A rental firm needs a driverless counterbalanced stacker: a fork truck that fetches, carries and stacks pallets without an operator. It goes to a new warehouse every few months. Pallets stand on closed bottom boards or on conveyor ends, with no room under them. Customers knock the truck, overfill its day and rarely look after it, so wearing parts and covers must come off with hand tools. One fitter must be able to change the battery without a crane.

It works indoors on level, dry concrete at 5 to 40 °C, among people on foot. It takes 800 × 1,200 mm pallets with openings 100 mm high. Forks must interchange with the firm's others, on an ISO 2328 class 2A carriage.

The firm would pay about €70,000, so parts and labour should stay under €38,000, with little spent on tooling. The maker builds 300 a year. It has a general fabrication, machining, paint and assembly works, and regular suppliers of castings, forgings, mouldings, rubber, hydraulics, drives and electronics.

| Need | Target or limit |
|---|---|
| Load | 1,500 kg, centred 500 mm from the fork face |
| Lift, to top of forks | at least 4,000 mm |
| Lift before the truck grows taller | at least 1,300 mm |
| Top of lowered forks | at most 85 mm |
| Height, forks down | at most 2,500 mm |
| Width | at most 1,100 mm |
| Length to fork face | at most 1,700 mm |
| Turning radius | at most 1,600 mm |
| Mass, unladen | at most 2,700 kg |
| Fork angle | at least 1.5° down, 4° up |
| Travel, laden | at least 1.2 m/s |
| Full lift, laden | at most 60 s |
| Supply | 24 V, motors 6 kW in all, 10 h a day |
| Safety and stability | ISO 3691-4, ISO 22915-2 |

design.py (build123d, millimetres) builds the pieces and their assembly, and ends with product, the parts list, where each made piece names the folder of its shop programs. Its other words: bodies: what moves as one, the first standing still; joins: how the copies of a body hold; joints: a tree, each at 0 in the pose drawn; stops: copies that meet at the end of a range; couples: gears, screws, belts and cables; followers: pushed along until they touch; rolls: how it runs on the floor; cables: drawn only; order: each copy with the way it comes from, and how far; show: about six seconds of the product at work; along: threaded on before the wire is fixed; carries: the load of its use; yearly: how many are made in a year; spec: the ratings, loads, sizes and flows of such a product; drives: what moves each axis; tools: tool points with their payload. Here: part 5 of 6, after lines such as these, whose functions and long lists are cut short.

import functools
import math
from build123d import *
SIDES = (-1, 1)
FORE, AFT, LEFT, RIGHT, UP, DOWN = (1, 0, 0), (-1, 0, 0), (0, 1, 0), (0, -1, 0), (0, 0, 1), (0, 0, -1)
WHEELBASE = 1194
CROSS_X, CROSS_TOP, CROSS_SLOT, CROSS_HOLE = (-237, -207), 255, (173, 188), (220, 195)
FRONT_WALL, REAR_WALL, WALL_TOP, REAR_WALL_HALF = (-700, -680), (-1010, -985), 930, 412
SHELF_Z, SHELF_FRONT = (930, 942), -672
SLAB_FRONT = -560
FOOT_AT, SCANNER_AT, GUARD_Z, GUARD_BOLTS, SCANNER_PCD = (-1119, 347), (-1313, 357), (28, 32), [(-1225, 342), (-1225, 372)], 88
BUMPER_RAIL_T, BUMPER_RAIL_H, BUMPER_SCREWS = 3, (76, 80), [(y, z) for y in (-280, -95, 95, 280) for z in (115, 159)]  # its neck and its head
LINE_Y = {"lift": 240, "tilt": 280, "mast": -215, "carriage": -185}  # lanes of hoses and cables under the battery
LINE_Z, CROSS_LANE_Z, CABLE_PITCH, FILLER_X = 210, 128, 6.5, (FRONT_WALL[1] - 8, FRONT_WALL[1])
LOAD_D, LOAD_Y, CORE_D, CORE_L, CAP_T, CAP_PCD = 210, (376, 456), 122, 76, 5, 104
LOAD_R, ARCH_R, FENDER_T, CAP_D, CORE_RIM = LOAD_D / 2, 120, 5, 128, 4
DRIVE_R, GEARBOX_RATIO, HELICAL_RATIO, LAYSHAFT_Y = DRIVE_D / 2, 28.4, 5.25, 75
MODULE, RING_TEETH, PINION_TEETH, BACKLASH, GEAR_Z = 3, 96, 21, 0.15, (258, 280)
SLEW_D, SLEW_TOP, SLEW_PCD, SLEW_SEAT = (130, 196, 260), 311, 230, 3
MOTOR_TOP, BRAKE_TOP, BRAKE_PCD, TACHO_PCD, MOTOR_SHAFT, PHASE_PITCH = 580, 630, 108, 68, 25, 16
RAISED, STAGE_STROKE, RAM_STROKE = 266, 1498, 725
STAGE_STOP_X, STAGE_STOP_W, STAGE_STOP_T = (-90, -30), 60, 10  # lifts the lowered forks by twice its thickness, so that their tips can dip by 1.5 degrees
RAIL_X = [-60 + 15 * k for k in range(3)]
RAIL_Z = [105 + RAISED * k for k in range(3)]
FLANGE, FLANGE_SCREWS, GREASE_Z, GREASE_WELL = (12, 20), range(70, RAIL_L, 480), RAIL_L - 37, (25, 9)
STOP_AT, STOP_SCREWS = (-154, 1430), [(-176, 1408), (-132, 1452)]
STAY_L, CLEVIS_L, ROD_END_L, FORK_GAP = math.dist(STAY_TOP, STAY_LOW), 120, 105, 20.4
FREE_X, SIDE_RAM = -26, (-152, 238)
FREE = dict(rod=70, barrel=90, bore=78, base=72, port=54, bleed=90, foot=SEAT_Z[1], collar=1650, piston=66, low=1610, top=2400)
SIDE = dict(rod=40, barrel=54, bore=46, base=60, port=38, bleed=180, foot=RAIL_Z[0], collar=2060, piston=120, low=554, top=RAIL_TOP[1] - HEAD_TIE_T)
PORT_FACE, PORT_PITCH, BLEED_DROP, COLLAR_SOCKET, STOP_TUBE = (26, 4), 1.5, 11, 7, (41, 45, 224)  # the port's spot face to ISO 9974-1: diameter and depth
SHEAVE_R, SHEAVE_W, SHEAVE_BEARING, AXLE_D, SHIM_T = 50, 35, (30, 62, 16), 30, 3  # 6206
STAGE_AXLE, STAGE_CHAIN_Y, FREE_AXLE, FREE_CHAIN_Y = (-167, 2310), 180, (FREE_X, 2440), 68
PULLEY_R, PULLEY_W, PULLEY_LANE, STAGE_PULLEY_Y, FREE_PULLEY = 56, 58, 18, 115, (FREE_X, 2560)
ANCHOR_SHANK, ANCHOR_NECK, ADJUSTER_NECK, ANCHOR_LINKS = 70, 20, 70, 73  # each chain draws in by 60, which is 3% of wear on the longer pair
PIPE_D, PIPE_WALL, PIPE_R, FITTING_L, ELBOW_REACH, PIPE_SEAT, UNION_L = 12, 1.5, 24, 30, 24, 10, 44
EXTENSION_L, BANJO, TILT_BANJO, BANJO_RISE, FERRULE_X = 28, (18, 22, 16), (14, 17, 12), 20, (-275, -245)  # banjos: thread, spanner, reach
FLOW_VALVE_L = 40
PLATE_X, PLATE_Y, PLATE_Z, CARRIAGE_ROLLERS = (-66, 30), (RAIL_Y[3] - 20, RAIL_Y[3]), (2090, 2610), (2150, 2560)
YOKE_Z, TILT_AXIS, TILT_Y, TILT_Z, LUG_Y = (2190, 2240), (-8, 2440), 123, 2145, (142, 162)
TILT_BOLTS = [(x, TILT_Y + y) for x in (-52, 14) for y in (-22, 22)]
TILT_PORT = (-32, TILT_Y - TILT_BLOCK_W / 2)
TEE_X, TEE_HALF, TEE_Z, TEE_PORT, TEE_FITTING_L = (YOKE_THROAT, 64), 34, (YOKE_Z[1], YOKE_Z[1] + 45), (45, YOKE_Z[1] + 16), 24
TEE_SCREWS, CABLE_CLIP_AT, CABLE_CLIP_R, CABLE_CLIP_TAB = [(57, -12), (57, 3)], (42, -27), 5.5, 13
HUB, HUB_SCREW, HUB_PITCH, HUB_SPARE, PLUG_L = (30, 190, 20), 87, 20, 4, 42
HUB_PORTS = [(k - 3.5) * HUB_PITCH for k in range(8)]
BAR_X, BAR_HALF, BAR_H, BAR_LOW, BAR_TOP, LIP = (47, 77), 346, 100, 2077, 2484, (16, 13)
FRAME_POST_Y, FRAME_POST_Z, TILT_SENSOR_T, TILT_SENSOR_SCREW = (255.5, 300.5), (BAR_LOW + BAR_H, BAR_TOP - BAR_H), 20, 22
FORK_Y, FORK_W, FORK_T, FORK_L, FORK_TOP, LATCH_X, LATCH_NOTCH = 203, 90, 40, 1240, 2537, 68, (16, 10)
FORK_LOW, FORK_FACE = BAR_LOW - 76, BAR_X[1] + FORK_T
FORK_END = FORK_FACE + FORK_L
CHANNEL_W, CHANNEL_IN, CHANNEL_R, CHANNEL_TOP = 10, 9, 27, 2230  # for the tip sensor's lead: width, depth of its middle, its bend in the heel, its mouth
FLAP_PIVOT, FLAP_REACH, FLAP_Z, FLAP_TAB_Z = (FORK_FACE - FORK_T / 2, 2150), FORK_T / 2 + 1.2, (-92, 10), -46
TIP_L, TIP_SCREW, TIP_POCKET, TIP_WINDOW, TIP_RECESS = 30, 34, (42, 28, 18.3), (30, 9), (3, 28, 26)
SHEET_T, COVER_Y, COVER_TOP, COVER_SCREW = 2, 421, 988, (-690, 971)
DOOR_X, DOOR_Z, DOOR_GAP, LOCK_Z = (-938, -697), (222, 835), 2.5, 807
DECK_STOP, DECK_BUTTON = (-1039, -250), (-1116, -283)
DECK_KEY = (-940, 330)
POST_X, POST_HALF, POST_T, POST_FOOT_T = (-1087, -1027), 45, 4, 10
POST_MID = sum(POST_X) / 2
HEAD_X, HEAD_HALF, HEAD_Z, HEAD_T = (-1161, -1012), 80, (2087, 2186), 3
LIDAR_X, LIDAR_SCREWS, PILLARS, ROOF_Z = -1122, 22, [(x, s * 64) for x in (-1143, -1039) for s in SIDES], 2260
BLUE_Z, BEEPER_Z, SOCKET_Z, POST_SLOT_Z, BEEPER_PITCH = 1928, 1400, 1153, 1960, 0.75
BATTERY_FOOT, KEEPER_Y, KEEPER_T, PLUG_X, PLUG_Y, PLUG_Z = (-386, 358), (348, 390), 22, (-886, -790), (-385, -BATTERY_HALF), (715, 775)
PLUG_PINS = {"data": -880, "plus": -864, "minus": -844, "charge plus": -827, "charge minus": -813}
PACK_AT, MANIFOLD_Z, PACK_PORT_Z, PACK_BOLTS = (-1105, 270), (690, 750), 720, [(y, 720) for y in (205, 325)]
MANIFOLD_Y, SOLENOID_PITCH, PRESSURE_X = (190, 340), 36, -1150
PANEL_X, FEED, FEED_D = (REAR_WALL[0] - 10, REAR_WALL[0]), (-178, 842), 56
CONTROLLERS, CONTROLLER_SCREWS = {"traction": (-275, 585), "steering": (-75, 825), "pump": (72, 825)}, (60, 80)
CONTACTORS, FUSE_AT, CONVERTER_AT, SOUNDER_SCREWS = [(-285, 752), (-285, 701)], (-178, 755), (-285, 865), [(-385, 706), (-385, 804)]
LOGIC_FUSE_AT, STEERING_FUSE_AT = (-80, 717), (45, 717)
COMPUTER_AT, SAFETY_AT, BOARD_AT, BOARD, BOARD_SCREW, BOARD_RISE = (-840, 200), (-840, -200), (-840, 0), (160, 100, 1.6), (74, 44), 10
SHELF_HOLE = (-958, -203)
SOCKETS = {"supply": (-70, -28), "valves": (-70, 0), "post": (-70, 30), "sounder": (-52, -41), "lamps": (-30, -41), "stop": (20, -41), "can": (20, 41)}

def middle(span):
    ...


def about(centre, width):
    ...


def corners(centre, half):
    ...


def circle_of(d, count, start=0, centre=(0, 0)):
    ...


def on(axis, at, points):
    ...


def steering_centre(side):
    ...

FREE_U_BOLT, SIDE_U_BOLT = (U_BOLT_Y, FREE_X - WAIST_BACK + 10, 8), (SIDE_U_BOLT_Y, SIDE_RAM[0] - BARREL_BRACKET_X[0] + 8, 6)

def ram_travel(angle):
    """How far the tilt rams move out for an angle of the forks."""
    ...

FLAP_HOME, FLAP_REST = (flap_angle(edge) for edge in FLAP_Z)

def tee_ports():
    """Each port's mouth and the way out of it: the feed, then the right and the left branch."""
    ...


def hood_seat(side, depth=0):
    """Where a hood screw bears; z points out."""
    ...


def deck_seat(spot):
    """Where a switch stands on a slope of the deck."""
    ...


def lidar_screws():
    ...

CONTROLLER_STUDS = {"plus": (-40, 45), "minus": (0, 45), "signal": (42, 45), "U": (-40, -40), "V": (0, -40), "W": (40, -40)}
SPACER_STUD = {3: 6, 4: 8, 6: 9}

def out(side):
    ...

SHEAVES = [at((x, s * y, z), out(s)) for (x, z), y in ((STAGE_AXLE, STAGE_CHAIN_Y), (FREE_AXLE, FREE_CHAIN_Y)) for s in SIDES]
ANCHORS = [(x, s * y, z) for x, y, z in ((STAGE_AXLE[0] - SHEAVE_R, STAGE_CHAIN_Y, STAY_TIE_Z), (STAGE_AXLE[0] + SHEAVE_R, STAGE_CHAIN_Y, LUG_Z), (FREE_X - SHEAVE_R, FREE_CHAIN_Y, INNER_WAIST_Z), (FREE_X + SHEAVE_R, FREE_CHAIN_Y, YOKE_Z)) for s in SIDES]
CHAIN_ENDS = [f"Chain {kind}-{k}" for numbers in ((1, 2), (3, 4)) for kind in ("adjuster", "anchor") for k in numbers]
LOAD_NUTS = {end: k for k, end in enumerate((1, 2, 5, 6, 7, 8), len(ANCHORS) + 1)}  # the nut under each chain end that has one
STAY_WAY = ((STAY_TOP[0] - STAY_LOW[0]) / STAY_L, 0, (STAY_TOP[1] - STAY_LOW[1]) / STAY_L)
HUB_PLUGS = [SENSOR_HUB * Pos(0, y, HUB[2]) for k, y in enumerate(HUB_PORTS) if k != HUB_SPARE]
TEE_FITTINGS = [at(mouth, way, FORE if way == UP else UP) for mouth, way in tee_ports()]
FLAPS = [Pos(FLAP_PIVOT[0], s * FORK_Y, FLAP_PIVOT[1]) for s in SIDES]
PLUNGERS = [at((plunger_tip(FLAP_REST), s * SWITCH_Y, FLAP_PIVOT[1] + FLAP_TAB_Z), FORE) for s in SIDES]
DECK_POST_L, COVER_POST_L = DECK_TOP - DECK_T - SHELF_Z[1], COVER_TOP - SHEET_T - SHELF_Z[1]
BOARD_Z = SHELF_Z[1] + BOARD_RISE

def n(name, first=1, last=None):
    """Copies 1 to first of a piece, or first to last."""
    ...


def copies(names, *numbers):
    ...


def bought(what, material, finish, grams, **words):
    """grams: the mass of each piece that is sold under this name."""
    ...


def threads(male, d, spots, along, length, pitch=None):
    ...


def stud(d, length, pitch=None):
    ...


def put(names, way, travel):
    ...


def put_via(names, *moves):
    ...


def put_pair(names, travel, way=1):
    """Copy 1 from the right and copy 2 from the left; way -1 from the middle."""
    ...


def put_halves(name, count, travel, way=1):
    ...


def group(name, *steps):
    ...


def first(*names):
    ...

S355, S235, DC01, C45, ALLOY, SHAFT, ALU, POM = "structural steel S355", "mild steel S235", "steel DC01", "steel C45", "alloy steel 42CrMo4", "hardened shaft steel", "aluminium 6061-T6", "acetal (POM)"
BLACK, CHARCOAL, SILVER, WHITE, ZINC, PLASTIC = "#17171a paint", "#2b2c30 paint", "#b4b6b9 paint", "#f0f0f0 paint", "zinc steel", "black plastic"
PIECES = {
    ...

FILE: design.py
    **bought("shim ring DIN 988 15 x 21 x 0.5", "steel", "steel", {"Pad shim": 0.7}),
    **bought("rest button DIN 6321 A 25 x 8, hardened", "steel", "blackened steel", {"Thrust pad": 39}),
    **bought("shim ring DIN 988 30 x 42 x 1.8", "steel", "steel", {"Thrust washer": 10}),  # its thickness is chosen to suit the welded frame
    **bought("plain bush 30 x 34 x 20, PTFE on steel", "steel", "bronze", {"Tilt bush": 30}),
    **bought("mast guide roller 35 x 89.6 x 24, sealed ball bearing, in four graded diameters", "steel", "steel", {"Roller": 880}),
    **bought("circlip DIN 471 35 x 1.5", "spring steel", "blackened steel", {"Roller clip": 5}, flexible=True),
    **bought("circlip DIN 471 30 x 1.5", "spring steel", "blackened steel", {"Pin clip": 4}, flexible=True),
    **bought("circlip DIN 471 20 x 1.2", "spring steel", "blackened steel", {"Stay clip": 1.3}, flexible=True),
    **bought("fork locking pin M12, spring-loaded, pin 10", "steel", "blackened steel", {"Latch pin": 60}, threads=stud(12, 18)),
    **bought("adjusting ring DIN 705 30 x 45 x 16", "steel", "blackened steel", {"Shaft collar": 110}, threads=threads(False, 8, [(-22.5, 0, 8)], FORE, 7.5)),
    **{name: words for name, (half, leg, d), grams in (("U-bolt", FREE_U_BOLT, 140), ("Side U-bolt", SIDE_U_BOLT, 50))
       for name, words in bought(f"U-bolt M{d} for tube {2 * half - d}", "steel", ZINC, {name: grams}, threads=threads(True, d, [(-leg, s * half, 0) for s in SIDES], FORE, 45)).items()},
    **bought("forged fork arm ISO 2328 2A, 1240 x 90 x 40, quenched, tempered and proof-tested to ISO 2330, 1000 kg at 500, with a sensor channel and a tapped end", ALLOY, BLACK, {"Fork": 50700},
             threads=threads(False, 12, [(LATCH_X, 0, FORK_TOP)], DOWN, 22) + [t for s in SIDES for t in threads(False, 5, on("y", s * FORK_W / 2, [FLAP_PIVOT]), out(-s), 10)]
             + threads(False, 6, [(FORK_END, s * TIP_SCREW, FORK_LOW + FORK_T / 2) for s in SIDES], AFT, 15)),
    **bought("shoulder screw 6 x 4, M5, low head", "steel", "blackened steel", {"Flap screw": 3.5}, threads=stud(5, 8)),
    **bought("press-in ball transfer unit 22, ball 16, 50 kg", "steel", ZINC, {"Ball unit": 45}),
    **bought("indexing plunger M12, spring-loaded, pin 8", "steel", "blackened steel", {"Battery catch": 50}, threads=stud(12, 17)),
    **bought("rod end M20, eye 20", "steel", ZINC, {"Rod end": 520}, threads=threads(True, 20, [(0, 0, 40)], UP, ROD_END_L - 5)),
    **bought("clevis, male M20, pin 20", "steel", ZINC, {"Clevis": 1350}, threads=threads(True, 20, [(0, 0, -CLEVIS_L)], DOWN, 30)),
    **{name: words for name, neck, grams in (("Chain anchor", ANCHOR_NECK, 290), ("Chain adjuster", ADJUSTER_NECK, 370))
       for name, words in bought(f"chain anchor M16 x {neck + ANCHOR_SHANK} with leaf chain BL544, 66 kN", "steel", "steel", {name: grams}, threads=threads(True, 16, [(0, 0, neck)], DOWN, neck + ANCHOR_SHANK)).items()},
    **bought("cutting-ring elbow 12 L, M18 x 1.5, 315 bar", "steel", ZINC, {"Elbow": 130}, threads=stud(18, 11)),
    **bought("cutting-ring fitting 12 L, M18 x 1.5, 315 bar", "steel", ZINC, {"Fitting": 70}, threads=stud(18, 11)),
    **bought("cutting-ring union 12 L, 315 bar", "steel", ZINC, {"Union": 90}),
    **bought("banjo fitting 12 L, M18 x 1.5, 315 bar", "steel", ZINC, {"Banjo": 130}, threads=stud(18, 11)),
    **bought("port extension M18 x 1.5, 28 long, 315 bar", "steel", ZINC, {"Port extension": 70}, threads=stud(18, 11) + threads(False, 18, [(0, 0, EXTENSION_L)], DOWN, 14)),
    **bought("pressure-compensated flow control valve M18 x 1.5, 3 L/min one way and free the other, 315 bar", "steel", ZINC, {"Flow valve": 110}, threads=stud(18, 11) + threads(False, 18, [(0, 0, FLOW_VALVE_L)], DOWN, 14)),
    **bought("stud fitting 8 L, M14 x 1.5, 315 bar", "steel", ZINC, {"Tee fitting": 45}, threads=stud(TILT_BANJO[0], 10, PORT_PITCH)),
    **bought("hose end DN8, 90 degrees, 12 L, 210 bar", "steel", ZINC, {"Hose bend": 80}),
    **bought("bleed screw M6", "steel", ZINC, {"Bleed screw": 5}, threads=threads(True, 6, [(0, 0, 2)], DOWN, 9)),
    **bought("banjo fitting M14 x 1.5 with a hose-burst valve in its bolt, 315 bar, shuts at 4 L/min", "steel", ZINC, {"Tilt valve": 70}, threads=stud(TILT_BANJO[0], 11, PORT_PITCH)),
    **bought("safety pressure sensor 24 V, 250 bar, two channels, M14 x 1.5", "stainless steel 304", "steel", {"Pressure sensor": 90}, threads=stud(14, 11, PORT_PITCH)),
    **bought("hose-burst valve M18 x 1.5, 315 bar, shuts at 28 L/min", "steel", "steel", {"Burst valve": 14}, threads=stud(18, 8)),
    **bought("block cylinder 90 x 70, single acting, ram 45, stroke 40, 200 bar", "steel", "blackened steel", {"Tilt cylinder": 3400},
             threads=[t for s in SIDES for t in threads(False, 8, on("z", s * (YOKE_Z[0] - TILT_Z), TILT_BOLTS), (0, 0, -s), 12)] + threads(False, TILT_BANJO[0], [(*TILT_PORT, 0)], LEFT, 12.5, PORT_PITCH)),
    **bought("block cylinder 90 x 70, single acting, ram 45, stroke 40, 200 bar", "steel", "chrome", {"Tilt ram": 1030}),
    **bought("slim Ethernet sensor hub 24 V, 8 ports M12 in a row", "PA6", PLASTIC, {"Sensor hub": 190}, threads=threads(False, 12, [(0, y, HUB[2]) for k, y in enumerate(HUB_PORTS) if k != HUB_SPARE], DOWN, 10, 1)),
    **bought("straight plug M12 x 1, keyed", "TPU", PLASTIC, {"Hub plug": 12}, threads=stud(12, 9, 1)),
    **bought("rubber-lined P-clip DIN 3016 for 7, band 12", "steel", ZINC, {"Cable clip": 5}),
    # The pack: gear pump of 15 L/min, relief valve at 140 bar, a seat valve and a check valve in each line, proportional lowering valve, filter and breather.
    # Only the line whose valve is open gets oil, so a load tilts at any height.
    **bought("hydraulic power pack 24 V 3 kW", "aluminium", "aluminium", {"Manifold": 5500},
             threads=threads(False, 10, on("x", REAR_WALL[0], PACK_BOLTS), AFT, 20) + threads(False, 18, [(REAR_WALL[0], LINE_Y[k], PACK_PORT_Z) for k in ("lift", "tilt")], AFT, 14)
             + threads(False, 14, [(PRESSURE_X, MANIFOLD_Y[0], PACK_PORT_Z)], LEFT, 14, PORT_PITCH)),
    **bought("hydraulic power pack 24 V 3 kW", "HDPE", "#e4e0d0 plastic", {"Oil tank": 11000}),
    **bought("hydraulic power pack 24 V 3 kW", "steel", BLACK, {"Pump motor": 13000}),
    **bought("lithium iron phosphate battery 24 V 250 Ah, 400 A, 600 A for 30 s, in a steel case with a handle, with protection board, thermistors, CAN and plug", "steel", "#8f9296 paint", {"Battery": 120000}),
    **bought("charging contact plate 24 V 100 A", "PA6", PLASTIC, {"Charging plate": 450}, threads=threads(False, 5, on("z", 0, corners((0, 0), (65, 20))), UP, 11)),
    **bought("motor controller 24 V 350 A, CANopen", "aluminium", PLASTIC, {"Traction controller": 1700}),
    **bought("pump controller 24 V 350 A, CANopen", "aluminium", PLASTIC, {"Pump controller": 1700}),
    **bought("steering controller 24 V 70 A, CANopen", "aluminium", PLASTIC, {"Steering controller": 1300}),
    **bought("contactor 24 V 400 A, with a mirror contact", "PA6", PLASTIC, {"Contactor": 520}),
    **bought("fuse 355 A in a holder", "PA6", PLASTIC, {"Main fuse": 120}),
    **bought("fuse 50 A in a holder", "PA6", PLASTIC, {"Steering fuse": 110}),
    **bought("fuse 20 A in a holder", "PA6", PLASTIC, {"Logic fuse": 110}),
    **bought("isolated converter 24 V to 24 V 300 W, fused", "aluminium", "aluminium", {"Converter": 600}),
    **bought("fanless vehicle computer 24 V 35 W, with Ethernet switch and radio", "aluminium", "aluminium", {"Computer": 2100}),
    **bought("safety controller 24 V 6 W, two channels, with speed monitor, force-guided relay outputs and Ethernet", "PC", "yellow plastic", {"Safety controller": 500}),
    **bought("sounder 24 V 5 W", "ABS", PLASTIC, {"Sounder": 260}),
    **bought("beeper 24 V 1 W", "ABS", PLASTIC, {"Beeper": 20}, threads=stud(8, 8, BEEPER_PITCH)),
    **bought("safety laser scanner 24 V 4 W, 275 degrees", "aluminium", PLASTIC, {"Scanner": 670}, threads=threads(False, 4, on("z", GUARD_Z[1], circle_of(SCANNER_PCD, 3)), UP, 9)),
    **bought("navigation lidar 24 V 7 W, 360 degrees", "aluminium", PLASTIC, {"Lidar": 270}, threads=threads(False, 4, [(0, y, 0) for x, y in lidar_screws()], UP, 9)),
    **bought("depth camera 24 V 3 W", "aluminium", PLASTIC, {"Obstacle camera": 90}, threads=[t for s in SIDES for t in threads(False, 5, [(0, s * POST_HALF, 0)], out(-s), 10)]),
    **bought("pallet camera 24 V 3 W", "aluminium", "aluminium", {"Pallet camera": 90}),
    **bought("camera on a stalk 24 V 3 W", "aluminium", PLASTIC, {"Stalk camera": 280}, threads=stud(6, 14)),
    **bought("marker lamp 24 V 2 W", "PC", "#a9abad plastic", {"Marker lamp": 60}, threads=stud(6, 10)),
    **bought("status lamp 24 V 2 W", "PC", PLASTIC, {"Status lamp": 15}, threads=stud(6, 10)),
    **bought("blue warning spot 24 V 10 W", "aluminium", PLASTIC, {"Blue spot": 280}, threads=stud(8, 12)),
    **bought("antenna 2.4 and 5 GHz, elbowed", "ABS", PLASTIC, {"Antenna": 25}, threads=stud(6, 10)),
    **bought("flanged service socket with cap", "aluminium", "aluminium", {"Service socket": 40}),
    **bought("photoelectric fork tip sensor 24 V", "PC", PLASTIC, {"Tip sensor": 30}),
    **bought("pallet switch 24 V with a sprung plunger, 10 N, 8 mm of travel", "PA6", PLASTIC, {"Pallet switch": 170}),
    **bought("pallet switch 24 V with a sprung plunger, 10 N, 8 mm of travel", "stainless steel 304", "steel", {"Switch plunger": 22}),
    **bought("inclinometer 24 V, 0.1 degree", "aluminium", PLASTIC, {"Tilt sensor": 60}),
    **bought("inductive safety sensor 24 V, on a foot", "PA6", PLASTIC, {"Down sensor": 110}),
    **bought("inductive safety sensor 24 V, block", "PA6", PLASTIC, {"Stage sensor": 45}),
    **bought("draw-wire encoder 24 V, 5 m", "aluminium", PLASTIC, {"Height encoder": 1500}),
    **bought("guide pulley for draw wire", "aluminium", PLASTIC, {"Wire pulley": 90}, threads=stud(8, 9)),
    **bought("eye for draw wire, M6", "steel", "blackened steel", {"Wire eye": 30}, threads=stud(6, 10)),
    **bought("emergency stop in a box, 24 V, two contacts", "PC", PLASTIC, {"Stop box": 170}, threads=threads(False, 4, [(x - STOP_AT[0], s * (z - STOP_AT[1]), 0) for x, z in STOP_SCREWS for s in SIDES], UP, 10)),
    **bought("emergency stop in a box, 24 V, two contacts", "PC", "#e8b000 plastic", {"Stop collar": 8}),
    **bought("emergency stop in a box, 24 V, two contacts", "PC", "#d81e18 plastic", {"Stop head": 25}),
    **bought("emergency stop 22 mm, 24 V, two contacts", "PC", "#d81e18 plastic", {"Deck stop button": 70}, threads=stud(22, 12, 1.5)),
    **bought("key switch 22 mm, 24 V 20 A", "zinc", PLASTIC, {"Key switch": 60}, threads=stud(22, 12, 1.5)),
    **bought("panel nut M22 x 1.5", "PA6", PLASTIC, {"Stop button nut": 3, "Key switch nut": 3}, threads=threads(False, 22, [(0, 0, 0)], UP, 6, 1.5)),
    **bought("reset button 16 mm, 24 V", "steel", "steel", {"Reset button": 20}, threads=stud(16, 12, 1)),
    **bought("panel nut M16 x 1", "steel", "steel", {"Reset button nut": 5}, threads=threads(False, 16, [(0, 0, 0)], UP, 4, 1)),
    **bought("pot magnet 20 x 6, neodymium, M5 stud, 140 N", "steel", ZINC, {"Cover magnet": 17}, threads=threads(True, 5, [(0, 0, -6)], DOWN, 12)),
    # The key turns the cam a quarter, and the door then tips out and lifts off its hook. Both stand shut here, the cam on the lock's thread
    **bought("cam lock M19", "zinc", PLASTIC, {"Door lock": 45}, threads=stud(19, 18, 1)),
    **bought("threaded cam M19 for a cam lock", "zinc", ZINC, {"Lock cam": 55}, threads=threads(False, 19, [(0, 0, 0)], DOWN, 6, 1)),
    **bought("antistatic strap", "rubber", "black rubber", {"Earth strap": 14}),
    **bought("safety switching strip 98 x 10, 24 V, two channels, 5 of overtravel", "rubber EPDM", "black rubber", {"Bumper": 850}),
    **bought("carrier rail 80 x 3 for a switching strip, sold bent and drilled", "aluminium", "aluminium", {"Bumper rail": 620}),
    **{name: words for name, d, length, finish, grams in (("Board spacer", 3, BOARD_RISE, "brass", 2), ("Cover spacer", 6, COVER_POST_L, ZINC, 28), ("Deck spacer", 6, DECK_POST_L, ZINC, 60), ("Pillar", 4, ROOF_Z - HEAD_Z[1], "blackened steel", 24))
       for name, words in bought(f"hexagon spacer M{d} x {length}", "steel", finish, {name: grams}, threads=stud(d, SPACER_STUD[d]) + threads(False, d, [(0, 0, length)], DOWN, 2 * d + 1)).items()},
}


def rollers(stage):
    """Stubs, rollers, clips and pads of the middle stage (0), the inner stage (1) or the carriage (2)."""
    return copies("Roller stub, Roller, Roller clip, Pad shim, Side pad", *range(4 * stage + 1, 4 * stage + 5))


def sheave_fittings(*sheaves):
    return copies("Sheave bearing inner, Shim", *sheaves, *(k + 4 for k in sheaves)) + copies("Axle washer, Axle screw", *sheaves)


def load_nuts(*numbers):
    return [f"Anchor nut-{LOAD_NUTS[k]}" for k in numbers if k in LOAD_NUTS]


def anchors(*numbers):
    return [CHAIN_ENDS[k - 1] for k in numbers] + copies("Anchor nut", *numbers) + load_nuts(*numbers)


def flange_screws(k):
    return n("Flange screw", (k - 1) * len(FLANGE_SCREWS) + 1, k * len(FLANGE_SCREWS))


HANDS = ("right", "left")
SHEAVE_NAMES = ["right stage sheave", "left stage sheave", "right carriage sheave", "left carriage sheave"]
BODIES = {
    "frame": ["Slab-1"],
    **{f"{hand} load wheel": copies("Wheel core, Load tyre, Wheel cap", k) + copies("Wheel bearing outer", k, k + 2) + n("Cap screw", 3 * k - 2, 3 * k) for k, hand in ((1, "right"), (2, "left"))},
    "turret": copies("Gearbox case, Ring gear, Slewing inner ring, Traction stator, Brake, Motor encoder, Steering lug") + n("Turret bolt", 4) + copies("Lug bolt, Turret pin", 1, 2) + n("Brake screw", 3) + n("Tacho screw", 2),
    "drive wheel": copies("Gearbox hub, Drive rim, Drive tyre") + n("Drive nut", 5),
    "traction rotor": copies("Traction rotor, Gearbox input, Brake disc, Encoder hub"),
    "layshaft": copies("Gearbox layshaft"),
    "steering pinion": copies("Steering shaft, Steering pinion, Pinion washer, Pinion screw"),
    "encoder pinion": copies("Angle shaft, Encoder pinion, Encoder pinion washer, Encoder pinion screw"),
    "middle stage": copies("Stage rail right, Stage rail left, Low tie, Head tie, Stage axle, Shaft collar, Collar screw") + copies("Rail flange, Sheave cheek, Chain keeper, Side rod, Side piston, Side piston seal, Side piston ring, Stop tube, Rod sleeve, Rod bolt", 1, 2)
    + n("Ram washer", 4, 5) + flange_screws(1) + flange_screws(2) + rollers(0) + sheave_fittings(1, 2),
    "inner stage": copies("Stage rail right, Stage rail left", 2) + copies("Rail flange", 3, 4) + copies("Seat gusset, Waist gusset, Chain lug, Carriage stop, U-bolt nut", 1, 2) + copies("Ram washer, Ram bolt, Burst valve, Bleed screw, Banjo", 3) + copies("Hose clamp, Clamp screw", 3, 4) + rollers(1) + anchors(3, 4, 5, 6)
    + copies("Inner foot, Ram seat, Inner waist, Inner top, Clamp bracket, U-bolt, Free base, Free barrel, Free collar, Free gland, Free rod seal, Free wiper, Free O-ring, Free rod ring") + ["Port extension-2"] + flange_screws(3) + flange_screws(4),
    "crosshead": copies("Free rod, Free piston, Free piston seal, Free piston ring, Crosshead, Crosshead bolt, Free axle, Pulley pin, Pin clip, Hose keeper") + copies("Pulley cheek, Hose keeper screw", 1, 2) + n("Chain keeper", 3, 4) + sheave_fittings(3, 4),
    **{name: copies("Sheave", k + 1) + copies("Sheave bearing outer", k + 1, k + 5) for k, name in enumerate(SHEAVE_NAMES)},
    "stage hose pulley": ["Hose pulley-1"],
    "carriage hose pulley": ["Hose pulley-2"],
    "carriage": copies("Yoke, Hose tee, Cable clip, Cable clip screw") + n("Tee fitting", 3) + copies("Roller plate, Backstop, Tilt cylinder, Tilt valve, Tilt pin, Thrust washer, Tee screw", 1, 2) + copies("Pin clip", 2, 3) + n("Tilt bolt", 8) + rollers(2) + anchors(7, 8),
    "right tilt ram": ["Tilt ram-1"],
    "left tilt ram": ["Tilt ram-2"],
    "forks": copies("Upper bar, Lower bar, Pallet camera, Wire eye, Tilt sensor, Sensor hub") + n("Hub plug", len(HUB_PLUGS)) + copies("Frame post, Tilt lug, Tilt bush, Tilt sensor screw, Hub screw, Thrust pad, Fork, Latch pin, Tip housing, Tip sensor, End plate, Bar pad, Pallet switch, Camera screw", 1, 2)
    + copies("Tip screw, End screw, Fork stop, Fork stop screw, Pad screw, Switch screw, Flap screw", 1, 2, 3, 4),
    **{f"{hand} flap": [f"Pallet flap {hand}-1"] for hand in HANDS},
    **{f"{hand} plunger": [f"Switch plunger-{k}"] for k, hand in enumerate(HANDS, 1)},
}

WELDS = [  # MIG fillets; the cylinders' seams run all round; roller stubs are welded in their chamfers, frame posts right through in their bevels, and both dressed flush; door stops, hook and clips are spot-welded
    ("Slab-1", ["Leg-1", "Leg-2", "Front wall-1", "Rear wall-1", "Runner-1", "Runner-2"]),
    ("Cross plate-1", n("Upright", 2)),
    ("Front wall-1", ["Shelf-1", *n("Leg", 2), *n("Stay seat", 2)]),
    ("Rear wall-1", ["Shelf-1", "Drive plate-1", *n("Leg", 2)]),
    ("Skirt-1", ["Drive plate-1", *n("Leg", 2)]),
    ("Drive plate-1", copies("Hood lug, Steering stop", 1, 2)),
    *((f"Upright-{k}", copies("Leg, Fender, Stub axle", k)) for k in (1, 2)),
    *((f"Leg-{k}", copies("Fender", k)) for k in (1, 2)),
    *((f"Outer rail {hand}-1", copies("Mast foot, Top tie, Stay tie") + copies("Trunnion, Cable guard, Rail pad", k)) for k, hand in enumerate(HANDS, 1)),
    ("Mast foot-1", n("Stage stop", 2)),
    ("Stay tie-1", copies("Stay lug, Barrel bracket", 1, 2)),
    *((f"Stage rail {hand}-1", copies("Low tie, Head tie") + copies("Roller stub", 2 * k - 1, 2 * k)) for k, hand in ((1, "right"), (2, "left"))),
    *((f"Stage rail {hand}-2", copies("Inner foot, Inner waist, Inner top") + copies("Waist gusset, Chain lug", k) + copies("Roller stub", 2 * k + 3, 2 * k + 4)) for k, hand in ((1, "right"), (2, "left"))),
    ("Head tie-1", copies("Sheave cheek, Chain keeper", 1, 2)),
    ("Inner waist-1", n("Waist gusset", 2)),
    ("Inner foot-1", ["Ram seat-1", "Clamp bracket-1", *n("Seat gusset", 2), *n("Chain lug", 2)]),
    ("Ram seat-1", n("Seat gusset", 2)),
    ("Inner top-1", n("Carriage stop", 2)),
    ("Crosshead-1", n("Pulley cheek", 2)),
    *((f"Pulley cheek-{k}", copies("Chain keeper", k + 2)) for k in (1, 2)),
    ("Free barrel-1", copies("Free base, Free collar")),
    *((f"Side barrel-{k}", copies("Side base, Side collar", k)) for k in (1, 2)),
    *((f"Roller plate-{k}", ["Yoke-1", *copies("Roller stub", 2 * k + 7, 2 * k + 8)]) for k in (1, 2)),
    *((f"Backstop-{k}", ["Yoke-1", f"Roller plate-{k}"]) for k in (1, 2)),
    ("Upper bar-1", copies("Frame post, Tilt lug", 1, 2)),
    ("Lower bar-1", n("Frame post", 2)),
    ("Post-1", copies("Post foot, Post cap")),
    ("Side cover right-1", ["Cover clip-1", *n("Door stop", 2)]),
    ("Side cover left-1", ["Cover clip-2"]),
    ("Door-1", ["Door hook-1"]),
]
PRESS_FITS = [
    *((f"Wheel core-{k}", copies("Load tyre", k) + copies("Wheel bearing outer", k, k + 2)) for k in (1, 2)),
    *((f"Sheave-{k}", copies("Sheave bearing outer", k, k + 4)) for k in range(1, 5)),
    *((f"Roller stub-{k}", copies("Side pad", k)) for k in range(1, 13)),
    *((f"Tilt lug-{k}", copies("Tilt bush", k)) for k in (1, 2)),
    ("Lower bar-1", n("Thrust pad", 2)),
    ("Tray-1", n("Ball unit", 8)),
    *((f"Turret pin-{k}", copies("Gearbox case, Ring gear")) for k in (1, 2)),
]
GLUED = [("Front wall-1", ["Hose grommet-1", "Cable grommet-1"])]  # with a sealant that peels off
RESTING = [*((f"Stop tube-{k}", copies("Side piston", k)) for k in (1, 2)), ("Head tie-1", n("Side rod", 2))]
CUTTING_RINGS = [("Riser pipe-1", ["Fitting-2", "Union-1"]), ("Branch pipe right-1", copies("Elbow", 1, 3)), ("Branch pipe left-1", copies("Elbow", 2, 4)), ("Hose bend-1", ["Fitting-1"])]
MAGNETS = [("Cover magnet-1", ["Side cover right-1"]), ("Cover magnet-2", ["Side cover left-1"])]
CIRCLIPS = [*((f"Roller stub-{k}", copies("Roller clip", k)) for k in range(1, 13)), *((f"Stay pin-{k}", copies("Stay clip", k)) for k in range(1, 5)), ("Pulley pin-1", ["Pin clip-1"]), *((f"Tilt pin-{k}", copies("Pin clip", k + 1)) for k in (1, 2))]


def joint(name, kind, parent, child, point, axis, span=None, **words):
    return {"name": name, "type": kind, "on": parent, "moves": child, "at": list(point), "axis": list(axis), **({"range": list(span)} if span else {}), **words}


def on_side(spot, y=0):
    return spot[0], y, spot[1]


STAGE_RANGE, TILT_RANGE, PLUNGER_RANGE = (STAGE_STOP_T - RAISED, STAGE_STOP_T - RAISED + STAGE_STROKE), (-2, 5), (-0.7, 7.3)
TILT_STROKE = [ram_travel(angle) for angle in TILT_RANGE]
JOINTS = [
    joint("steering", "hinge", "frame", "turret", (-WHEELBASE, 0, SLEW_TOP), UP, (-90, 90)),
    joint("traction", "hinge", "turret", "drive wheel", (-WHEELBASE, 0, DRIVE_R), LEFT),
    joint("traction rotor", "hinge", "turret", "traction rotor", (-WHEELBASE, 0, SLEW_TOP), UP),
    joint("layshaft", "hinge", "turret", "layshaft", (-WHEELBASE, LAYSHAFT_Y, 200), UP),
    *(joint(name, "hinge", "frame", name, (*steering_centre(s), GEAR_Z[1]), UP) for name, s in (("steering pinion", -1), ("encoder pinion", 1))),
    *(joint(name, "hinge", "frame", name, (0, s * middle(LOAD_Y), LOAD_R), LEFT) for name, s in (("right load wheel", -1), ("left load wheel", 1))),
    joint("mast lift", "slide", "frame", "middle stage", (RAIL_X[1], 0, RAIL_Z[1]), UP, STAGE_RANGE),
    joint("inner stage", "slide", "middle stage", "inner stage", (RAIL_X[2], 0, RAIL_Z[2]), UP, STAGE_RANGE),
    joint("free lift", "slide", "inner stage", "crosshead", (FREE_X, 0, FREE["collar"]), UP, (-RAM_STROKE, 0)),
    joint("carriage", "slide", "inner stage", "carriage", (RAIL_X[2], 0, CARRIAGE_ROLLERS[0]), UP, (-2 * RAM_STROKE, 0)),
    joint("fork tilt", "hinge", "carriage", "forks", on_side(TILT_AXIS), RIGHT, TILT_RANGE),
    *(joint(name, "slide", "carriage", body, (0, s * TILT_Y, TILT_Z), FORE, TILT_STROKE) for name, body, s in (("tilt", "right tilt ram", -1), ("second tilt ram", "left tilt ram", 1))),
    *(joint(f"{hand} flap", "hinge", "forks", f"{hand} flap", tuple(place.position), LEFT, (0, round(FLAP_REST - FLAP_HOME, 1)), holds_by="load") for hand, place in zip(HANDS, FLAPS)),
    *(joint(f"{hand} plunger", "slide", "forks", f"{hand} plunger", tuple(place.position), AFT, PLUNGER_RANGE) for hand, place in zip(HANDS, PLUNGERS)),
    *(joint(name, "hinge", parent, name, tuple(place.position), LEFT) for name, parent, place in zip(SHEAVE_NAMES, ("middle stage", "middle stage", "crosshead", "crosshead"), SHEAVES)),
    joint("stage hose pulley", "hinge", "middle stage", "stage hose pulley", on_side(STAGE_AXLE, STAGE_PULLEY_Y), LEFT),
    joint("carriage hose pulley", "hinge", "crosshead", "carriage hose pulley", on_side(FREE_PULLEY), LEFT),
]
COUPLES = [
    {"follows": "layshaft", "drive": "traction", "ratio": -GEARBOX_RATIO / HELICAL_RATIO, "between": ["Gearbox layshaft-1", "Gearbox hub-1"], "unit": True},
    {"follows": "traction rotor", "drive": "layshaft", "ratio": -HELICAL_RATIO, "between": ["Gearbox input-1", "Gearbox layshaft-1"], "unit": True},
    *({"follows": name.lower(), "drive": "steering", "ratio": -RING_TEETH / PINION_TEETH, "between": [f"{name}-1", "Ring gear-1"]} for name in ("Steering pinion", "Encoder pinion")),
    {"follows": "inner stage", "drive": "mast lift", "ratio": 1, "cable": True},
    {"follows": "carriage", "drive": "free lift", "ratio": 2, "cable": True},
]


def stub_steps(stage):
    return [put(copies("Roller stub", k, k + 1), out(s), 30) for k, s in zip((4 * stage + 1, 4 * stage + 3), SIDES)]


def roller_steps(stage):
    return [put(copies(name, k, k + 1), out(s), 40) for name in ("Roller", "Roller clip", "Pad shim", "Side pad") for k, s in zip((4 * stage + 1, 4 * stage + 3), SIDES)]


def sheave_steps(k):
    way, bearing = out(SIDES[(k + 1) % 2]), "Sheave bearing inner, Sheave bearing outer"
    return [group(f"sheave {k}", first(f"Sheave-{k}"), put(copies(bearing, k), [-v for v in way], 40), put([f"Shim-{k + 4}"], way, 40), put(copies(bearing, k + 4), way, 40)),
            put([f"Shim-{k}"], way, 50), put([f"@sheave {k}"], way, 50), put([f"Axle washer-{k}"], way, 20), put([f"Axle screw-{k}"], way, 35)]


def wheel_steps(k):
    way, bearing = out(SIDES[k - 1]), "Wheel bearing inner, Wheel bearing outer"
    return [group(f"load wheel {k}", first(f"Wheel core-{k}"), put([f"Load tyre-{k}"], way, 90), put(copies(bearing, k), [-v for v in way], 40), put([f"Wheel spacer-{k}"], way, 70), put(copies(bearing, k + 2), way, 40)),
            put([f"@load wheel {k}"], way, 110), put([f"Wheel nut-{k}"], way, 30), put([f"Wheel cap-{k}"], way, 20), put(n("Cap screw", 3 * k - 2, 3 * k), way, 30)]


def ram_group(name, k, c):
    part = lambda what: [f"{name} {what}-{k}"]
    return group(f"{name.lower()} cylinder {k}", first(*part("barrel")), put(part("base"), DOWN, 30), put(part("collar"), UP, 30),
                 group(f"{name.lower()} rod {k}", first(*part("rod")), *([put([f"Stop tube-{k}"], DOWN, STOP_TUBE[2] + 10)] if c is SIDE else []), put(part("piston"), DOWN, 40), put(part("piston ring"), DOWN, c["piston"]), put(part("piston seal"), DOWN, 25)), put([f"@{name.lower()} rod {k}"], UP, c["collar"] - c["low"] + c["piston"] + 20),
                 group(f"{name.lower()} gland {k}", first(*part("gland")), put(part("rod ring"), DOWN, 30), put(part("rod seal"), UP, 40), put(part("wiper"), UP, 20), put(part("O-ring"), DOWN, 20)), put([f"@{name.lower()} gland {k}"], UP, c["top"] - c["collar"] + 60))


def anchor_steps(*numbers):
    """Those on the stay tie come down between the side cylinders, and across under the sheaves."""
    return ([group(f"anchor {k}", first(CHAIN_ENDS[k - 1]), put([f"Anchor nut-{k}"], DOWN, 100)) for k in numbers]
            + [put([f"@anchor {k}"], UP, 80) if k > 2 else put_via([f"@anchor {k}"], (0, 0, 75), (0, -120 * SIDES[k - 1], 0), (0, 0, 600)) for k in numbers]
            + [put([nut], DOWN, 50) for nut in load_nuts(*numbers)])


def flange_steps(*numbers):
    return [put(names, out(s), 30) for k, s in zip(numbers, SIDES) for names in ([f"Rail flange-{k}"], flange_screws(k))]


def stay_steps(k):
    back, pins = [-v for v in STAY_WAY], (2 * k - 1, 2 * k)
    return [group(f"stay {k}", first(f"Stay rod-{k}"), put([f"Clevis-{k}"], STAY_WAY, 40),
                  group(f"rod end {k}", first(f"Rod end-{k}"), put([f"Stay nut-{k}"], STAY_WAY, 60)), put([f"@rod end {k}"], back, 45)),
            put([f"@stay {k}"], (-0.9, 0, 0.4), 110), put(copies("Stay pin", *pins), out(SIDES[k - 1]), 55), put(copies("Stay clip", *pins), out(-SIDES[k - 1]), 15)]


def fork_steps(k):
    return [group(f"fork {k}", first(f"Fork-{k}"), put([f"Tip sensor-{k}"], FORE, 20), put([f"Tip housing-{k}"], FORE, 40), put(copies("Tip screw", 2 * k - 1, 2 * k), FORE, 45),
                  put([f"Pallet flap {HANDS[k - 1]}-1"], FORE, 50), put([f"Flap screw-{2 * k - 1}"], RIGHT, 20), put([f"Flap screw-{2 * k}"], LEFT, 20)),
            put([f"@fork {k}"], out(SIDES[k - 1]), 260)]

DECK_UP, KEY_UP = (tuple(deck_seat(spot).z_dir) for spot in (DECK_STOP, DECK_KEY))
ORDER = [
    first("Slab-1"), *put_pair("Leg", 50), put(n("Upright", 2), UP, 250), put(["Cross plate-1"], AFT, 60), *put_pair("Fender", 120), *put_pair("Stub axle", 60),
    put(n("Runner", 2), UP, 50), put(["Front wall-1"], UP, 50), put(["Rear wall-1"], UP, 50), put(["Drive plate-1"], AFT, 50), put(["Skirt-1"], AFT, 460), put(copies("Hood lug, Steering stop", 1, 2), UP, 20), put(n("Stay seat", 2), FORE, 50), put(["Shelf-1"], UP, 80),
    put(["Tray-1"], LEFT, 850), put(n("Ball unit", 8), UP, 20), put(["Battery keeper-1"], UP, 30), put(n("Keeper bolt", 2), UP, 40), put(n("Vent frame", 2), FORE, 20), put(n("Vent screw", 4), FORE, 20),
    put(n("Low ballast", 2), DOWN, 260), put(n("Low ballast", 3, 4), DOWN, 150), put(n("Corner plate", 2), DOWN, 40), put(n("Top ballast", 2), UP, 60), put(n("Ballast rod", 4), UP, 400), put(n("Ballast nut", 4), UP, 40),
    *(step for k in (1, 2) for step in (
        group(f"foot {k}", first(f"Anti-tip foot-{k}"), put([f"Foot nut-{k}"], UP, 70)), put([f"@foot {k}"], DOWN, 60),
        group(f"scanner {k}", first(f"Scanner guard-{k}"), put([f"Scanner-{k}"], UP, 40), put(n("Scanner screw", 3 * k - 2, 3 * k), DOWN, 20)),
        put([f"Scanner block-{k}"], DOWN, 60), put([f"Earth screw-{k}"], out(SIDES[k - 1]), 15), put([f"@scanner {k}"], DOWN, 80), put(copies("Guard bolt", 2 * k - 1, 2 * k), DOWN, 75), *wheel_steps(k))),
    put(["Earth strap-1"], DOWN, 20), put(["Strap screw-1"], DOWN, 20), put(["Bumper rail-1"], AFT, 130), put(n("Bumper screw", len(BUMPER_SCREWS)), AFT, 25), put(["Bumper-1"], AFT, 130),

    group("drive unit", first(*copies("Gearbox case, Gearbox input, Gearbox layshaft, Gearbox hub")), put(copies("Drive rim, Drive tyre"), RIGHT, 150), put(n("Drive nut", 5), RIGHT, 100), put(["Ring gear-1"], UP, 70), put(n("Turret pin", 2), UP, 70),
          put(copies("Slewing inner ring, Slewing outer ring"), UP, 50), put(copies("Traction stator, Traction rotor"), UP, 60), put(["Steering lug-1"], FORE, 40), put(n("Turret bolt", 4) + n("Lug bolt", 2), UP, 280),
          put(copies("Brake, Brake disc"), UP, 90), put(n("Brake screw", 3), UP, 80), put(copies("Motor encoder, Encoder hub"), UP, 40), put(n("Tacho screw", 2), UP, 40)),
    put(["@drive unit"], DOWN, 700), put_via(n("Slew bolt", 8), (0, 0, 400), (-400, 0, 0)),
    put(copies("Steering motor, Steering shaft"), UP, 220), put_via(n("Steering bolt", 4), (0, 0, 400), (-400, 0, 0)), put(["Steering pinion-1"], DOWN, 280), put(["Pinion washer-1"], DOWN, 260), put(["Pinion screw-1"], DOWN, 280),
    put(copies("Angle encoder, Angle shaft"), UP, 220), put(n("Angle screw", 4), UP, 130), put(["Encoder pinion-1"], DOWN, 280), put(["Encoder pinion washer-1"], DOWN, 260), put(["Encoder pinion screw-1"], DOWN, 280),
    put(copies("Manifold, Oil tank, Pump motor"), LEFT, 280), put(n("Pack bolt", 2), FORE, 50), put(copies("Port extension, Flow valve"), FORE, 50), put(n("Banjo", 2), FORE, 50), put(["Pressure sensor-1"], RIGHT, 20),
    group("panel", first("Power panel-1"), put(copies("Traction controller, Steering controller, Pump controller, Main fuse, Logic fuse, Steering fuse, Converter") + n("Contactor", 2), AFT, 20), put(n("Controller screw", 12), AFT, 80), put(n("Unit screw", 12), AFT, 80)),
    put(["@panel"], AFT, 20), put(n("Panel bolt", 4), AFT, 90), put(["Grommet-1"], FORE, 45), put(["Sounder-1"], RIGHT, 80), put(n("Sounder screw", 2), AFT, 25),
    put(["Battery-1"], RIGHT, 830), put_via(n("Battery bolt", 2), (0, 0, 40), (0, -100, 0)), put(["Battery catch-1"], FORE, 50),
    put(copies("Computer, Safety controller"), UP, 30), put(n("Shelf screw", 8), UP, 70), put(n("Board spacer", 4), UP, 20), put(["Interface board-1"], UP, 50), put(n("Board screw", 4), UP, 50),
    put(n("Cover spacer", 2) + n("Deck spacer", 4), UP, 30),

    group("mast",
          first("Mast foot-1"), put(n("Stage stop", 2), UP, 20), put(copies("Outer rail right, Outer rail left"), UP, 20), put(["Stay tie-1"], AFT, 30), put(["Top tie-1"], AFT, 30), put(n("Stay lug", 2), AFT, 20), put(n("Barrel bracket", 2), UP, 20), *put_pair("Trunnion", 20), *put_pair("Rail pad", 20), *put_pair("Cable guard", 20), *put_pair("Grease nipple", 25),
          *put_pair("Stop box, Stop collar, Stop head", 20), *put_halves("Stop box screw", 4, 20, -1),
          *(step for k in (1, 2) for step in (ram_group("Side", k, SIDE), put([f"@side cylinder {k}"], UP, 2100))), put(n("Ram washer", 2), DOWN, 20), put(n("Ram bolt", 2), DOWN, 45), *put_pair("Burst valve", 40, -1), *put_pair("Elbow", 30, -1),
          *put_pair("Bleed screw", 20), *(step for k, s in zip((1, 2), SIDES) for step in (group(f"barrel stirrup {k}", first(f"Side U-bolt-{k}"), put(copies("Side U-bolt nut", 2 * k + 3, 2 * k + 4), AFT, 50)),
                                                                                     put_via([f"@barrel stirrup {k}"], (52, 0, 0), (0, -s * 2.9, 0), (50, 0, 0)))),
          put(n("Side U-bolt nut", 4), AFT, 15), put(["Stage sensor-1"], FORE, 20), put(n("Sensor screw", 3, 4), FORE, 45),
          put(["Hose clamp-1"], FORE, 20), put(["Hose clamp-2"], FORE, 20), put(n("Clamp screw", 2), FORE, 40),
          group("stages",
                first("Stage rail right-1", "Stage rail left-1"), put(["Low tie-1"], AFT, 30), put(["Head tie-1"], AFT, 30), put(n("Sheave cheek", 2), DOWN, 20), put(n("Chain keeper", 2), AFT, 50), *stub_steps(0), *flange_steps(1, 2), *roller_steps(0),
                group("inner stage",
                      first("Stage rail right-2", "Stage rail left-2"), put(["Inner foot-1"], AFT, 60), put(["Inner waist-1"], AFT, 80), put(n("Waist gusset", 2), AFT, 40), put(["Inner top-1"], UP, 40), put(["Ram seat-1"], FORE, 130), put(n("Seat gusset", 2), DOWN, 100), put(n("Chain lug", 2), AFT, 30),
                      put(["Clamp bracket-1"], UP, 40), put(["Hose clamp-3"], AFT, 20), put(["Hose clamp-4"], AFT, 20), put(n("Clamp screw", 3, 4), AFT, 40),
                      put(n("Carriage stop", 2), FORE, 100), *stub_steps(1), *flange_steps(3, 4), *roller_steps(1),
                      group("carriage",
                            first("Yoke-1"), *put_pair("Roller plate", 20), put(n("Backstop", 2), AFT, 20), *stub_steps(2), *roller_steps(2), *anchor_steps(7, 8),
                            *(put(copies("Tilt cylinder, Tilt ram", k), DOWN, 120) for k in (1, 2)), put(n("Tilt bolt", 8), UP, 70), *put_pair("Tilt valve", 20, -1),
                            group("tee", first("Hose tee-1"), *(put([f"Tee fitting-{k}"], way, 20) for k, (_, way) in enumerate(tee_ports(), 1))),
                            put(["@tee"], FORE, 50), put(n("Tee screw", 2), UP, 65), put(["Cable clip-1"], UP, 20), put(["Cable clip screw-1"], UP, 20),
                            group("fork frame", first("Upper bar-1"), put(n("Frame post", 2), DOWN, 20), put(["Lower bar-1"], DOWN, 20), put(n("Tilt lug", 2), AFT, 20), *put_pair("Tilt bush", 30, -1), put(n("Thrust pad", 2), AFT, 20),
                                  put(["Tilt sensor-1"], RIGHT, 20), put(n("Tilt sensor screw", 2), RIGHT, 40), put(["Sensor hub-1"], LEFT, 20), put(n("Hub screw", 2), LEFT, 40), put(n("Hub plug", len(HUB_PLUGS)), LEFT, 20)),
                            put(["@fork frame"], FORE, 120), put(n("Thrust washer", 2), AFT, 90), *put_pair("Tilt pin", 60, -1), put(["Pin clip-2"], RIGHT, 10), put(["Pin clip-3"], LEFT, 10)),
                      ram_group("Free", 1, FREE), put_via(["@free cylinder 1"], (0, 0, 12), (200, 0, 0)), put(["Ram washer-3"], DOWN, 60), put(["Ram bolt-3"], DOWN, 70), put(["Burst valve-3"], AFT, 50), put(["Port extension-2"], AFT, 50), put(["Banjo-3"], AFT, 30),
                      put(["Bleed screw-3"], RIGHT, 20), put(["U-bolt-1"], FORE, 150), put(n("U-bolt nut", 2), AFT, 25), put(["@carriage"], DOWN, 2020),
                      group("crosshead", first("Crosshead-1"), put(n("Pulley cheek", 2), UP, 20), put(n("Chain keeper", 3, 4), FORE, 60), put(["Free axle-1"], LEFT, 150), *sheave_steps(3), *sheave_steps(4)),
                      put_via(["@crosshead"], (0, 0, 12), (-160, 0, 0)), put(["Crosshead bolt-1"], UP, 120), put(["Hose pulley-2"], FORE, 130), put(["Pulley pin-1"], RIGHT, 95), put(["Pin clip-1"], LEFT, 15),
                      put(["Hose keeper-1"], FORE, 20), put(n("Hose keeper screw", 2), FORE, 20), *anchor_steps(5, 6)),
                put(["@inner stage"], UP, 1820),
                put(["Hose pulley-1"], AFT, 100), put(["Shaft collar-1"], AFT, 60), put(["Stage axle-1"], LEFT, 480), put(["Collar screw-1"], AFT, 30), *sheave_steps(1), *sheave_steps(2), *anchor_steps(3, 4)),
          put(["@stages"], UP, 2030), put(n("Rod sleeve", 2), UP, 60), put(n("Ram washer", 4, 5), UP, 20), put(n("Rod bolt", 2), UP, 80), *anchor_steps(1, 2)),
    put(n("Trunnion shim", 2), UP, 20), put(n("Trunnion block", 2), UP, 20), put(["@mast"], UP, 780), put(n("Trunnion cap", 2), UP, 60), put(n("Trunnion bolt", 4), UP, 130), put(n("Foot shim", 2), UP, 180), put(n("Mast washer", 4), AFT, 20), put(n("Mast bolt", 4), AFT, 70),
    group("valve block", first("Valve block-1"), put(["Elbow-3"], RIGHT, 20), put(["Elbow-4"], LEFT, 20), put(["Fitting-1"], DOWN, 20), put(["Fitting-2"], UP, 20), put(["Hose bend-1"], DOWN, 20)),
    put(["@valve block"], FORE, 300), put(n("Block screw", 2), FORE, 240), put_via(copies("Riser pipe, Branch pipe right, Branch pipe left"), (0, 0, 14), (300, 0, 0)), put_via(["Union-1"], (0, 0, 15), (-250, 0, 0), (0, -700, 0)),
    put(["Sensor plate-1"], UP, 20), put(["Down sensor-1"], UP, 20), put(n("Sensor screw", 2), UP, 45), put(copies("Hose grommet, Cable grommet"), FORE, 30),
    put(n("Stay foot", 2), FORE, 20), put(n("Stay bolt", 4), FORE, 70), *stay_steps(1), *stay_steps(2),
    *put_pair("Lamp plate", 20), *put_halves("Lamp screw", 4, 20), *put_pair("Marker lamp, Stalk camera", 20), *(put(copies("Lamp nut", k, k + 2), out(-s), 15) for k, s in zip((1, 2), SIDES)),
    put(["Height encoder-1"], RIGHT, 20), put(n("Reel foot screw", 2), RIGHT, 150), put(["Reel box-1"], RIGHT, 150), put(["Reel lid-1"], RIGHT, 30), put(n("Reel bolt", 4), RIGHT, 150), put(copies("Wire pulley, Reel grommet"), FORE, 20),

    *(put(copies("Pallet switch, Switch plunger", k), FORE, 20) for k in (1, 2)), put(["Pallet camera-1"], FORE, 20), put(n("Switch screw", 4) + n("Camera screw", 2), FORE, 50),
    put(n("Fork stop", 2), FORE, 20), put(n("Fork stop screw", 2), FORE, 45), *fork_steps(1), *fork_steps(2), put(n("Latch pin", 2), UP, 70),
    put(n("Fork stop", 3, 4) + n("Bar pad", 2), FORE, 50), put(n("Fork stop screw", 3, 4) + n("Pad screw", 4), FORE, 45), *put_pair("End plate", 20), *put_halves("End screw", 4, 40), put(["Wire eye-1"], RIGHT, 20),

    group("post", first("Post-1"), put(["Post foot-1"], DOWN, 20), put(["Post cap-1"], UP, 20)), put(["@post"], UP, 20), put(n("Post bolt", 4), UP, 40),
    *put_halves("Hood peg", 4, 25), *(step for k, s in zip((1, 2), SIDES) for step in (group(f"magnet {k}", first(f"Cover magnet-{k}"), put([f"Magnet nut-{k}"], out(-s), 15)), put([f"@magnet {k}"], out(s), 20))),
    group("right cover", first("Side cover right-1"), put(n("Door stop", 2) + ["Cover clip-1"], LEFT, 70),
          group("door", first("Door-1"), put(["Door hook-1"], LEFT, 20)), {**put_via(["@door"], (0, 1.5, 11), (0, -70, 0)), "turn": {"at": [0, -COVER_Y - SHEET_T - 5, DOOR_Z[0]], "axis": list(FORE), "angle": 6}},
          put(["Door lock-1"], RIGHT, 30), put(["Lock cam-1"], LEFT, 60)),
    put(["@right cover"], RIGHT, 120),
    group("left cover", first("Side cover left-1"), put(["Cover clip-2"], RIGHT, 70), put(["Charging plate-1"], LEFT, 20), put(n("Charger screw", 4), RIGHT, 20)), put(["@left cover"], LEFT, 120),
    put(n("Clip screw", 4), FORE, 25), *put_pair("Cover screw", 20), put(n("Cover top screw", 2), UP, 20),
    put(["Beeper band-1"], AFT, 70), *put_pair("Band screw", 20), put(copies("Blue spot, Beeper"), AFT, 20), put_via(["Spot nut-1"], (12, 0, 0), (0, 0, 25), (60, 0, 0)), put(["Service socket-1"], RIGHT, 20), put(n("Socket screw", 2), RIGHT, 20),
    *put_pair("Camera ear", 20), *put_halves("Ear screw", 4, 20), put(["Obstacle camera-1"], AFT, 60), *put_pair("Eye screw", 20),
    group("head", first("Head-1"), put(["Lidar-1"], UP, 20), put(n("Lidar screw", 2), DOWN, 110), put(n("Pillar", 4), UP, 20), put(n("Antenna", 2), FORE, 20), put(["Status lamp-1"], RIGHT, 20),
          put(n("Pillar nut", 4), DOWN, 10), put(n("Head nut", 2), AFT, 12), put(["Head nut-3"], LEFT, 15)),
    put(["@head"], UP, 200), put(n("Head screw", 2), UP, 90), put(["Roof-1"], UP, 20), put(n("Roof screw", 4), UP, 20),
    put(["Deck tail-1"], AFT, 30), put(n("Tail screw", 2), AFT, 15),
    group("deck", first("Deck-1"), put(copies("Deck stop button, Reset button"), DECK_UP, 60), put(copies("Stop button nut, Reset button nut"), [-v for v in DECK_UP], 60),
          put(["Key switch-1"], KEY_UP, 50), put(["Key switch nut-1"], [-v for v in KEY_UP], 50)),
    put_via(["@deck"], (0, 0, 45), (72, 0, 0), (0, 0, 300), (90, 0, 0), (0, -900, 0)), put(n("Deck screw", 4), UP, 20),
    put(["Hood-1"], AFT, 450), put(n("Hood washer", 2), hood_seat(0).z_dir, 20), put(n("Hood screw", 2), hood_seat(0).z_dir, 25),
]


def cable(d, finish, *way, bend=None):
    """Runs from corner to corner; a body's name says what carries the corners after it, and a fourth figure is a corner's radius."""
    body, bends = "frame", []
    for item in way:
        if isinstance(item, str):
            body = item
        else:
            bends.append((body, Vector(*item[:3]), item[3] if len(item) > 3 else bend or 3.2 * d))
    legs = [(b[1] - a[1]).normalized() for a, b in zip(bends, bends[1:])]
    through = []
    for (body, point, r), a, b in zip(bends, [legs[0], *legs], [*legs, legs[-1]]):
        reach = r * math.tan(math.radians(a.get_angle(b)) / 2)
        for p, ahead in ((point - a * reach, a), (point + b * reach, b)):
            if not through or math.dist(p, through[-1][1]) > 0.5:
                through.append([body, [round(v, 2) for v in p], [round(v, 4) for v in ahead]])
    return {"d": d, "finish": finish, "through": through}


def over(axle, r, y):
    """Up the back of a sheave and down its front."""
    return [(axle[0] + s * r, y, axle[1] + r, r) for s in SIDES]


def chain(k, bodies, axle):
    """A leaf chain from the adjuster at k to the anchor at k + 2, as its two packs of plates."""
    (x0, y, z0), (x1, _, z1) = ANCHORS[k], ANCHORS[k + 2]
    return [cable(12, "steel", bodies[0], (x0, lane, z0[1] + ADJUSTER_NECK + ANCHOR_LINKS), bodies[1], *over(axle, SHEAVE_R, lane), bodies[2], (x1, lane, z1[1] + ANCHOR_NECK + ANCHOR_LINKS)) for lane in about(y, 12)]


def terminal(spot, stud, height):
    return PANEL_X[0] - height, spot[0] - stud[0], spot[1] + stud[1]


def jumper(d, finish, a, b, x):
    return cable(d, finish, a, (x, *a[1:]), (x, *b[1:]), b)


def lug(stud, way):
    """Where a heavy lead leaves its ring lug, sideways."""
    return tuple(Vector(stud) + Vector(way) * 8)


def under_battery(x, y):
    return [(x, y, LINE_Z), (SLAB_FRONT + 45, y, LINE_Z)]


def hose_end(place, reach=BANJO[2]):
    """Where the hose leaves a banjo."""
    return tuple((place * Pos(FITTING_L, 0, reach)).position)


def from_pack(place):
    x, y, z = hose_end(place)
    return [(x, y, z), *under_battery(x, y)]


def up_the_mast(lane):
    """In one lane of the stage pulley."""
    y = STAGE_PULLEY_Y + lane * PULLEY_LANE
    return [(STAGE_AXLE[0] - PULLEY_R, y, 700), "middle stage", *over(STAGE_AXLE, PULLEY_R, y), "inner stage"], (STAGE_AXLE[0] + PULLEY_R, y)


def to_carriage(lane, z, y):
    (way, down), x = up_the_mast(lane), FREE_X - PULLEY_R
    return [*way, (*down, z), (x, y, z), "crosshead", *over(FREE_PULLEY, PULLEY_R, y), "carriage", (FREE_X + PULLEY_R, y, BAR_TOP - 60)]


def fitting_end(k):
    """Where a hose leaves the tee."""
    return tuple((TEE_FITTINGS[k] * Pos(0, 0, TEE_FITTING_L)).position)


def from_hub(k, reach):
    """From the contacts in a port of the hub, counted from below, through the moulded plug, as far as its first corner."""
    return ["forks", *(tuple((HUB_PLUGS[k] * Pos(0, 0, z)).position) for z in (-10, PLUG_L + reach))]


def along_lower_bar(k, reach, x, y):
    """Down from the hub, past the yoke's end, and along the top of the bar as far as y."""
    way = from_hub(k, reach)
    return [*way, (x, way[-1][1], FRAME_POST_Z[0] + 2.6), (x, y, FRAME_POST_Z[0] + 2.6)]


def to_fork_tip(side):
    return [(CHANNEL_X, side * 135, CHANNEL_TOP), (CHANNEL_X, side * FORK_Y, CHANNEL_TOP), (CHANNEL_X, side * FORK_Y, FORK_LOW + CHANNEL_IN, CHANNEL_R), (FORK_END, side * FORK_Y, FORK_LOW + CHANNEL_IN)]


def from_shelf(source, k):
    """From a unit on the shelf, down behind the battery and forward under it."""
    x, y = SHELF_HOLE[0] + 8 * (k % 3 - 1), SHELF_HOLE[1] + 8 * (k // 3 - 1)
    return [*source(x, y), (x, y, 500), *under_battery(x - 10, LINE_Y["mast"] - 12 + CABLE_PITCH * k)]


def to_mast(source, k, lane):
    """On from the battery, low between the legs, and up over the cross plate."""
    way, low, rise, top = from_shelf(source, k), 188 - 7 * k, CROSS_X[0] - 57 + 7 * k, CROSS_TOP + 62 - 7 * k
    return [*way, (-470, way[-1][1], low), (-350, lane[1], low), (rise, lane[1], low), (rise, lane[1], top), (*lane, top)]


def from_safety(x, y):
    return [(SAFETY_REAR, y, 972), (x, y, 972)]


def from_computer(x, y):
    port = COMPUTER_AT[0] - 50 + x - SHELF_HOLE[0] + 2 * (y - SHELF_HOLE[1])
    return [(port, COMPUTER_AT[1] - 74, 985), (port, 60, 985), (port, -60, 1008), (port, y + 20, 1008), (x, y, 1008)]


def from_board(x, y):
    port, edge = socket("lamps")[0] + (x - SHELF_HOLE[0]) / 2, socket("lamps")[1]
    return [(port, edge, BOARD_TOP), (port, edge, 997), (port, y + 20, 997), (x, y, 997)]


def socket(name):
    x, y = SOCKETS[name]
    return BOARD_AT[0] + x, BOARD_AT[1] + y, BOARD_TOP


def down_the_post(k, *start):
    """From the head or the post's side, out under the shelf, and round its edge to the computer (k < 5) or the board."""
    x, y = POST_MID - 8 + 8 * (k % 3), -8 + 8 * (k // 3)
    z, rise = 903 + 7 * (k // 3), 150 - 10 * (k // 3)
    way = [*start[:-1], (x, y, start[-1]), (x, y, z), (x, rise, z)]
    return way + [(x, rise, 963 + 7 * (k % 3)), (-1000, 170 + 10 * (k // 3), 963 + 7 * (k % 3)), (COMPUTER_REAR, 170 + 10 * (k // 3), 963 + 7 * (k % 3))] if k < 5 else way + to_board("post", (x, rise, 984), k - 6)


def from_plug(pin, y, z=FEED[1]):
    """Up from the battery's plug, and over its top as far as y."""
    x, outer = PLUG_PINS[pin], PLUG_Y[0] + 13
    return [(x, outer, PLUG_Z[1]), (x, outer, z), (x, y, z)]


def to_board(name, corner, k=0):
    x, y, z = socket(name)
    return [corner, (-985, y + 5 * k, corner[2]), (x, y + 5 * k, corner[2]), (x, y + 5 * k, z)]


def to_safety(y, z, *way):
    return [*way, (-990, y, z), (SAFETY_REAR, y, z)]


def phase_loop(k, start):
    """Arches over the drive and hangs down the steering axis, where it can twist."""
    y, top, box = (k - 1) * PHASE_PITCH, 905 + k * PHASE_PITCH, -WHEELBASE - 78
    return [start, (-WHEELBASE, *start[1:]), (-WHEELBASE, start[1], top), (-WHEELBASE, y, top), "turret", (-WHEELBASE, y, 745), (box, y, 665), (box, y, MOTOR_TOP)]


def from_turret(x, y, z, lane, top):
    """Up from the brake or the motor's encoder, beside the phases."""
    return ["turret", (x - WHEELBASE, y, z), (x - WHEELBASE, y, 690), (14 - WHEELBASE, lane, 740), "frame", (14 - WHEELBASE, lane, top)]


def from_key(k):
    """Down from the key switch, round the shelf's edge and along the top of the power panel."""
    seat, x, y, z = deck_seat(DECK_KEY), -1032 - 7 * k, 168 + 7 * k, SHELF_Z[1] + 5 + 6 * k
    foot = seat.origin - seat.z_dir * 36 + Vector(7 * k, 0, 0)
    return [tuple(foot), (foot.X, foot.Y - 4, z), (-995, foot.Y - 4, z), (-995, y, z), (x, y, z), (x, y, 908)]


RED, LEAD, GREY, HOSE = "red rubber", "black rubber", "grey plastic", "black rubber"
TRACTION, STEERING, PUMP = ({name: terminal(spot, stud, 70) for name, stud in CONTROLLER_STUDS.items()} for spot in CONTROLLERS.values())
FUSE_OUT, FUSE_IN = (terminal(FUSE_AT, (0, s * 22), 40) for s in SIDES)
LOGIC_FUSE_IN, LOGIC_FUSE_OUT, STEERING_FUSE_OUT, STEERING_FUSE_IN = (terminal(spot, (-s * 22, 0), 40) for spot in (LOGIC_FUSE_AT, STEERING_FUSE_AT) for s in SIDES)
(FIRST_IN, FIRST_OUT), (SECOND_OUT, SECOND_IN) = ([terminal(spot, (s * 16, 0), 80) for s in SIDES] for spot in CONTACTORS)
SAFETY_REAR, COMPUTER_REAR, BOARD_TOP = SAFETY_AT[0] - 59, COMPUTER_AT[0] - 90, BOARD_Z + BOARD[2]
WIRE_X, CONVERTER_TOP, CLIP_AXIS_Z, UNDER_BAR_Z = middle(BAR_X) + 2, CONVERTER_AT[1] + 39, TEE_Z[1] + CABLE_CLIP_R, FRAME_POST_Z[1] - 2.6
CONVERTER_IN, SOLENOID_Y, CHANNEL_X = terminal(CONVERTER_AT, (-30, -20), 42), middle(MANIFOLD_Y) - 1.5 * SOLENOID_PITCH, BAR_X[1] + CHANNEL_IN
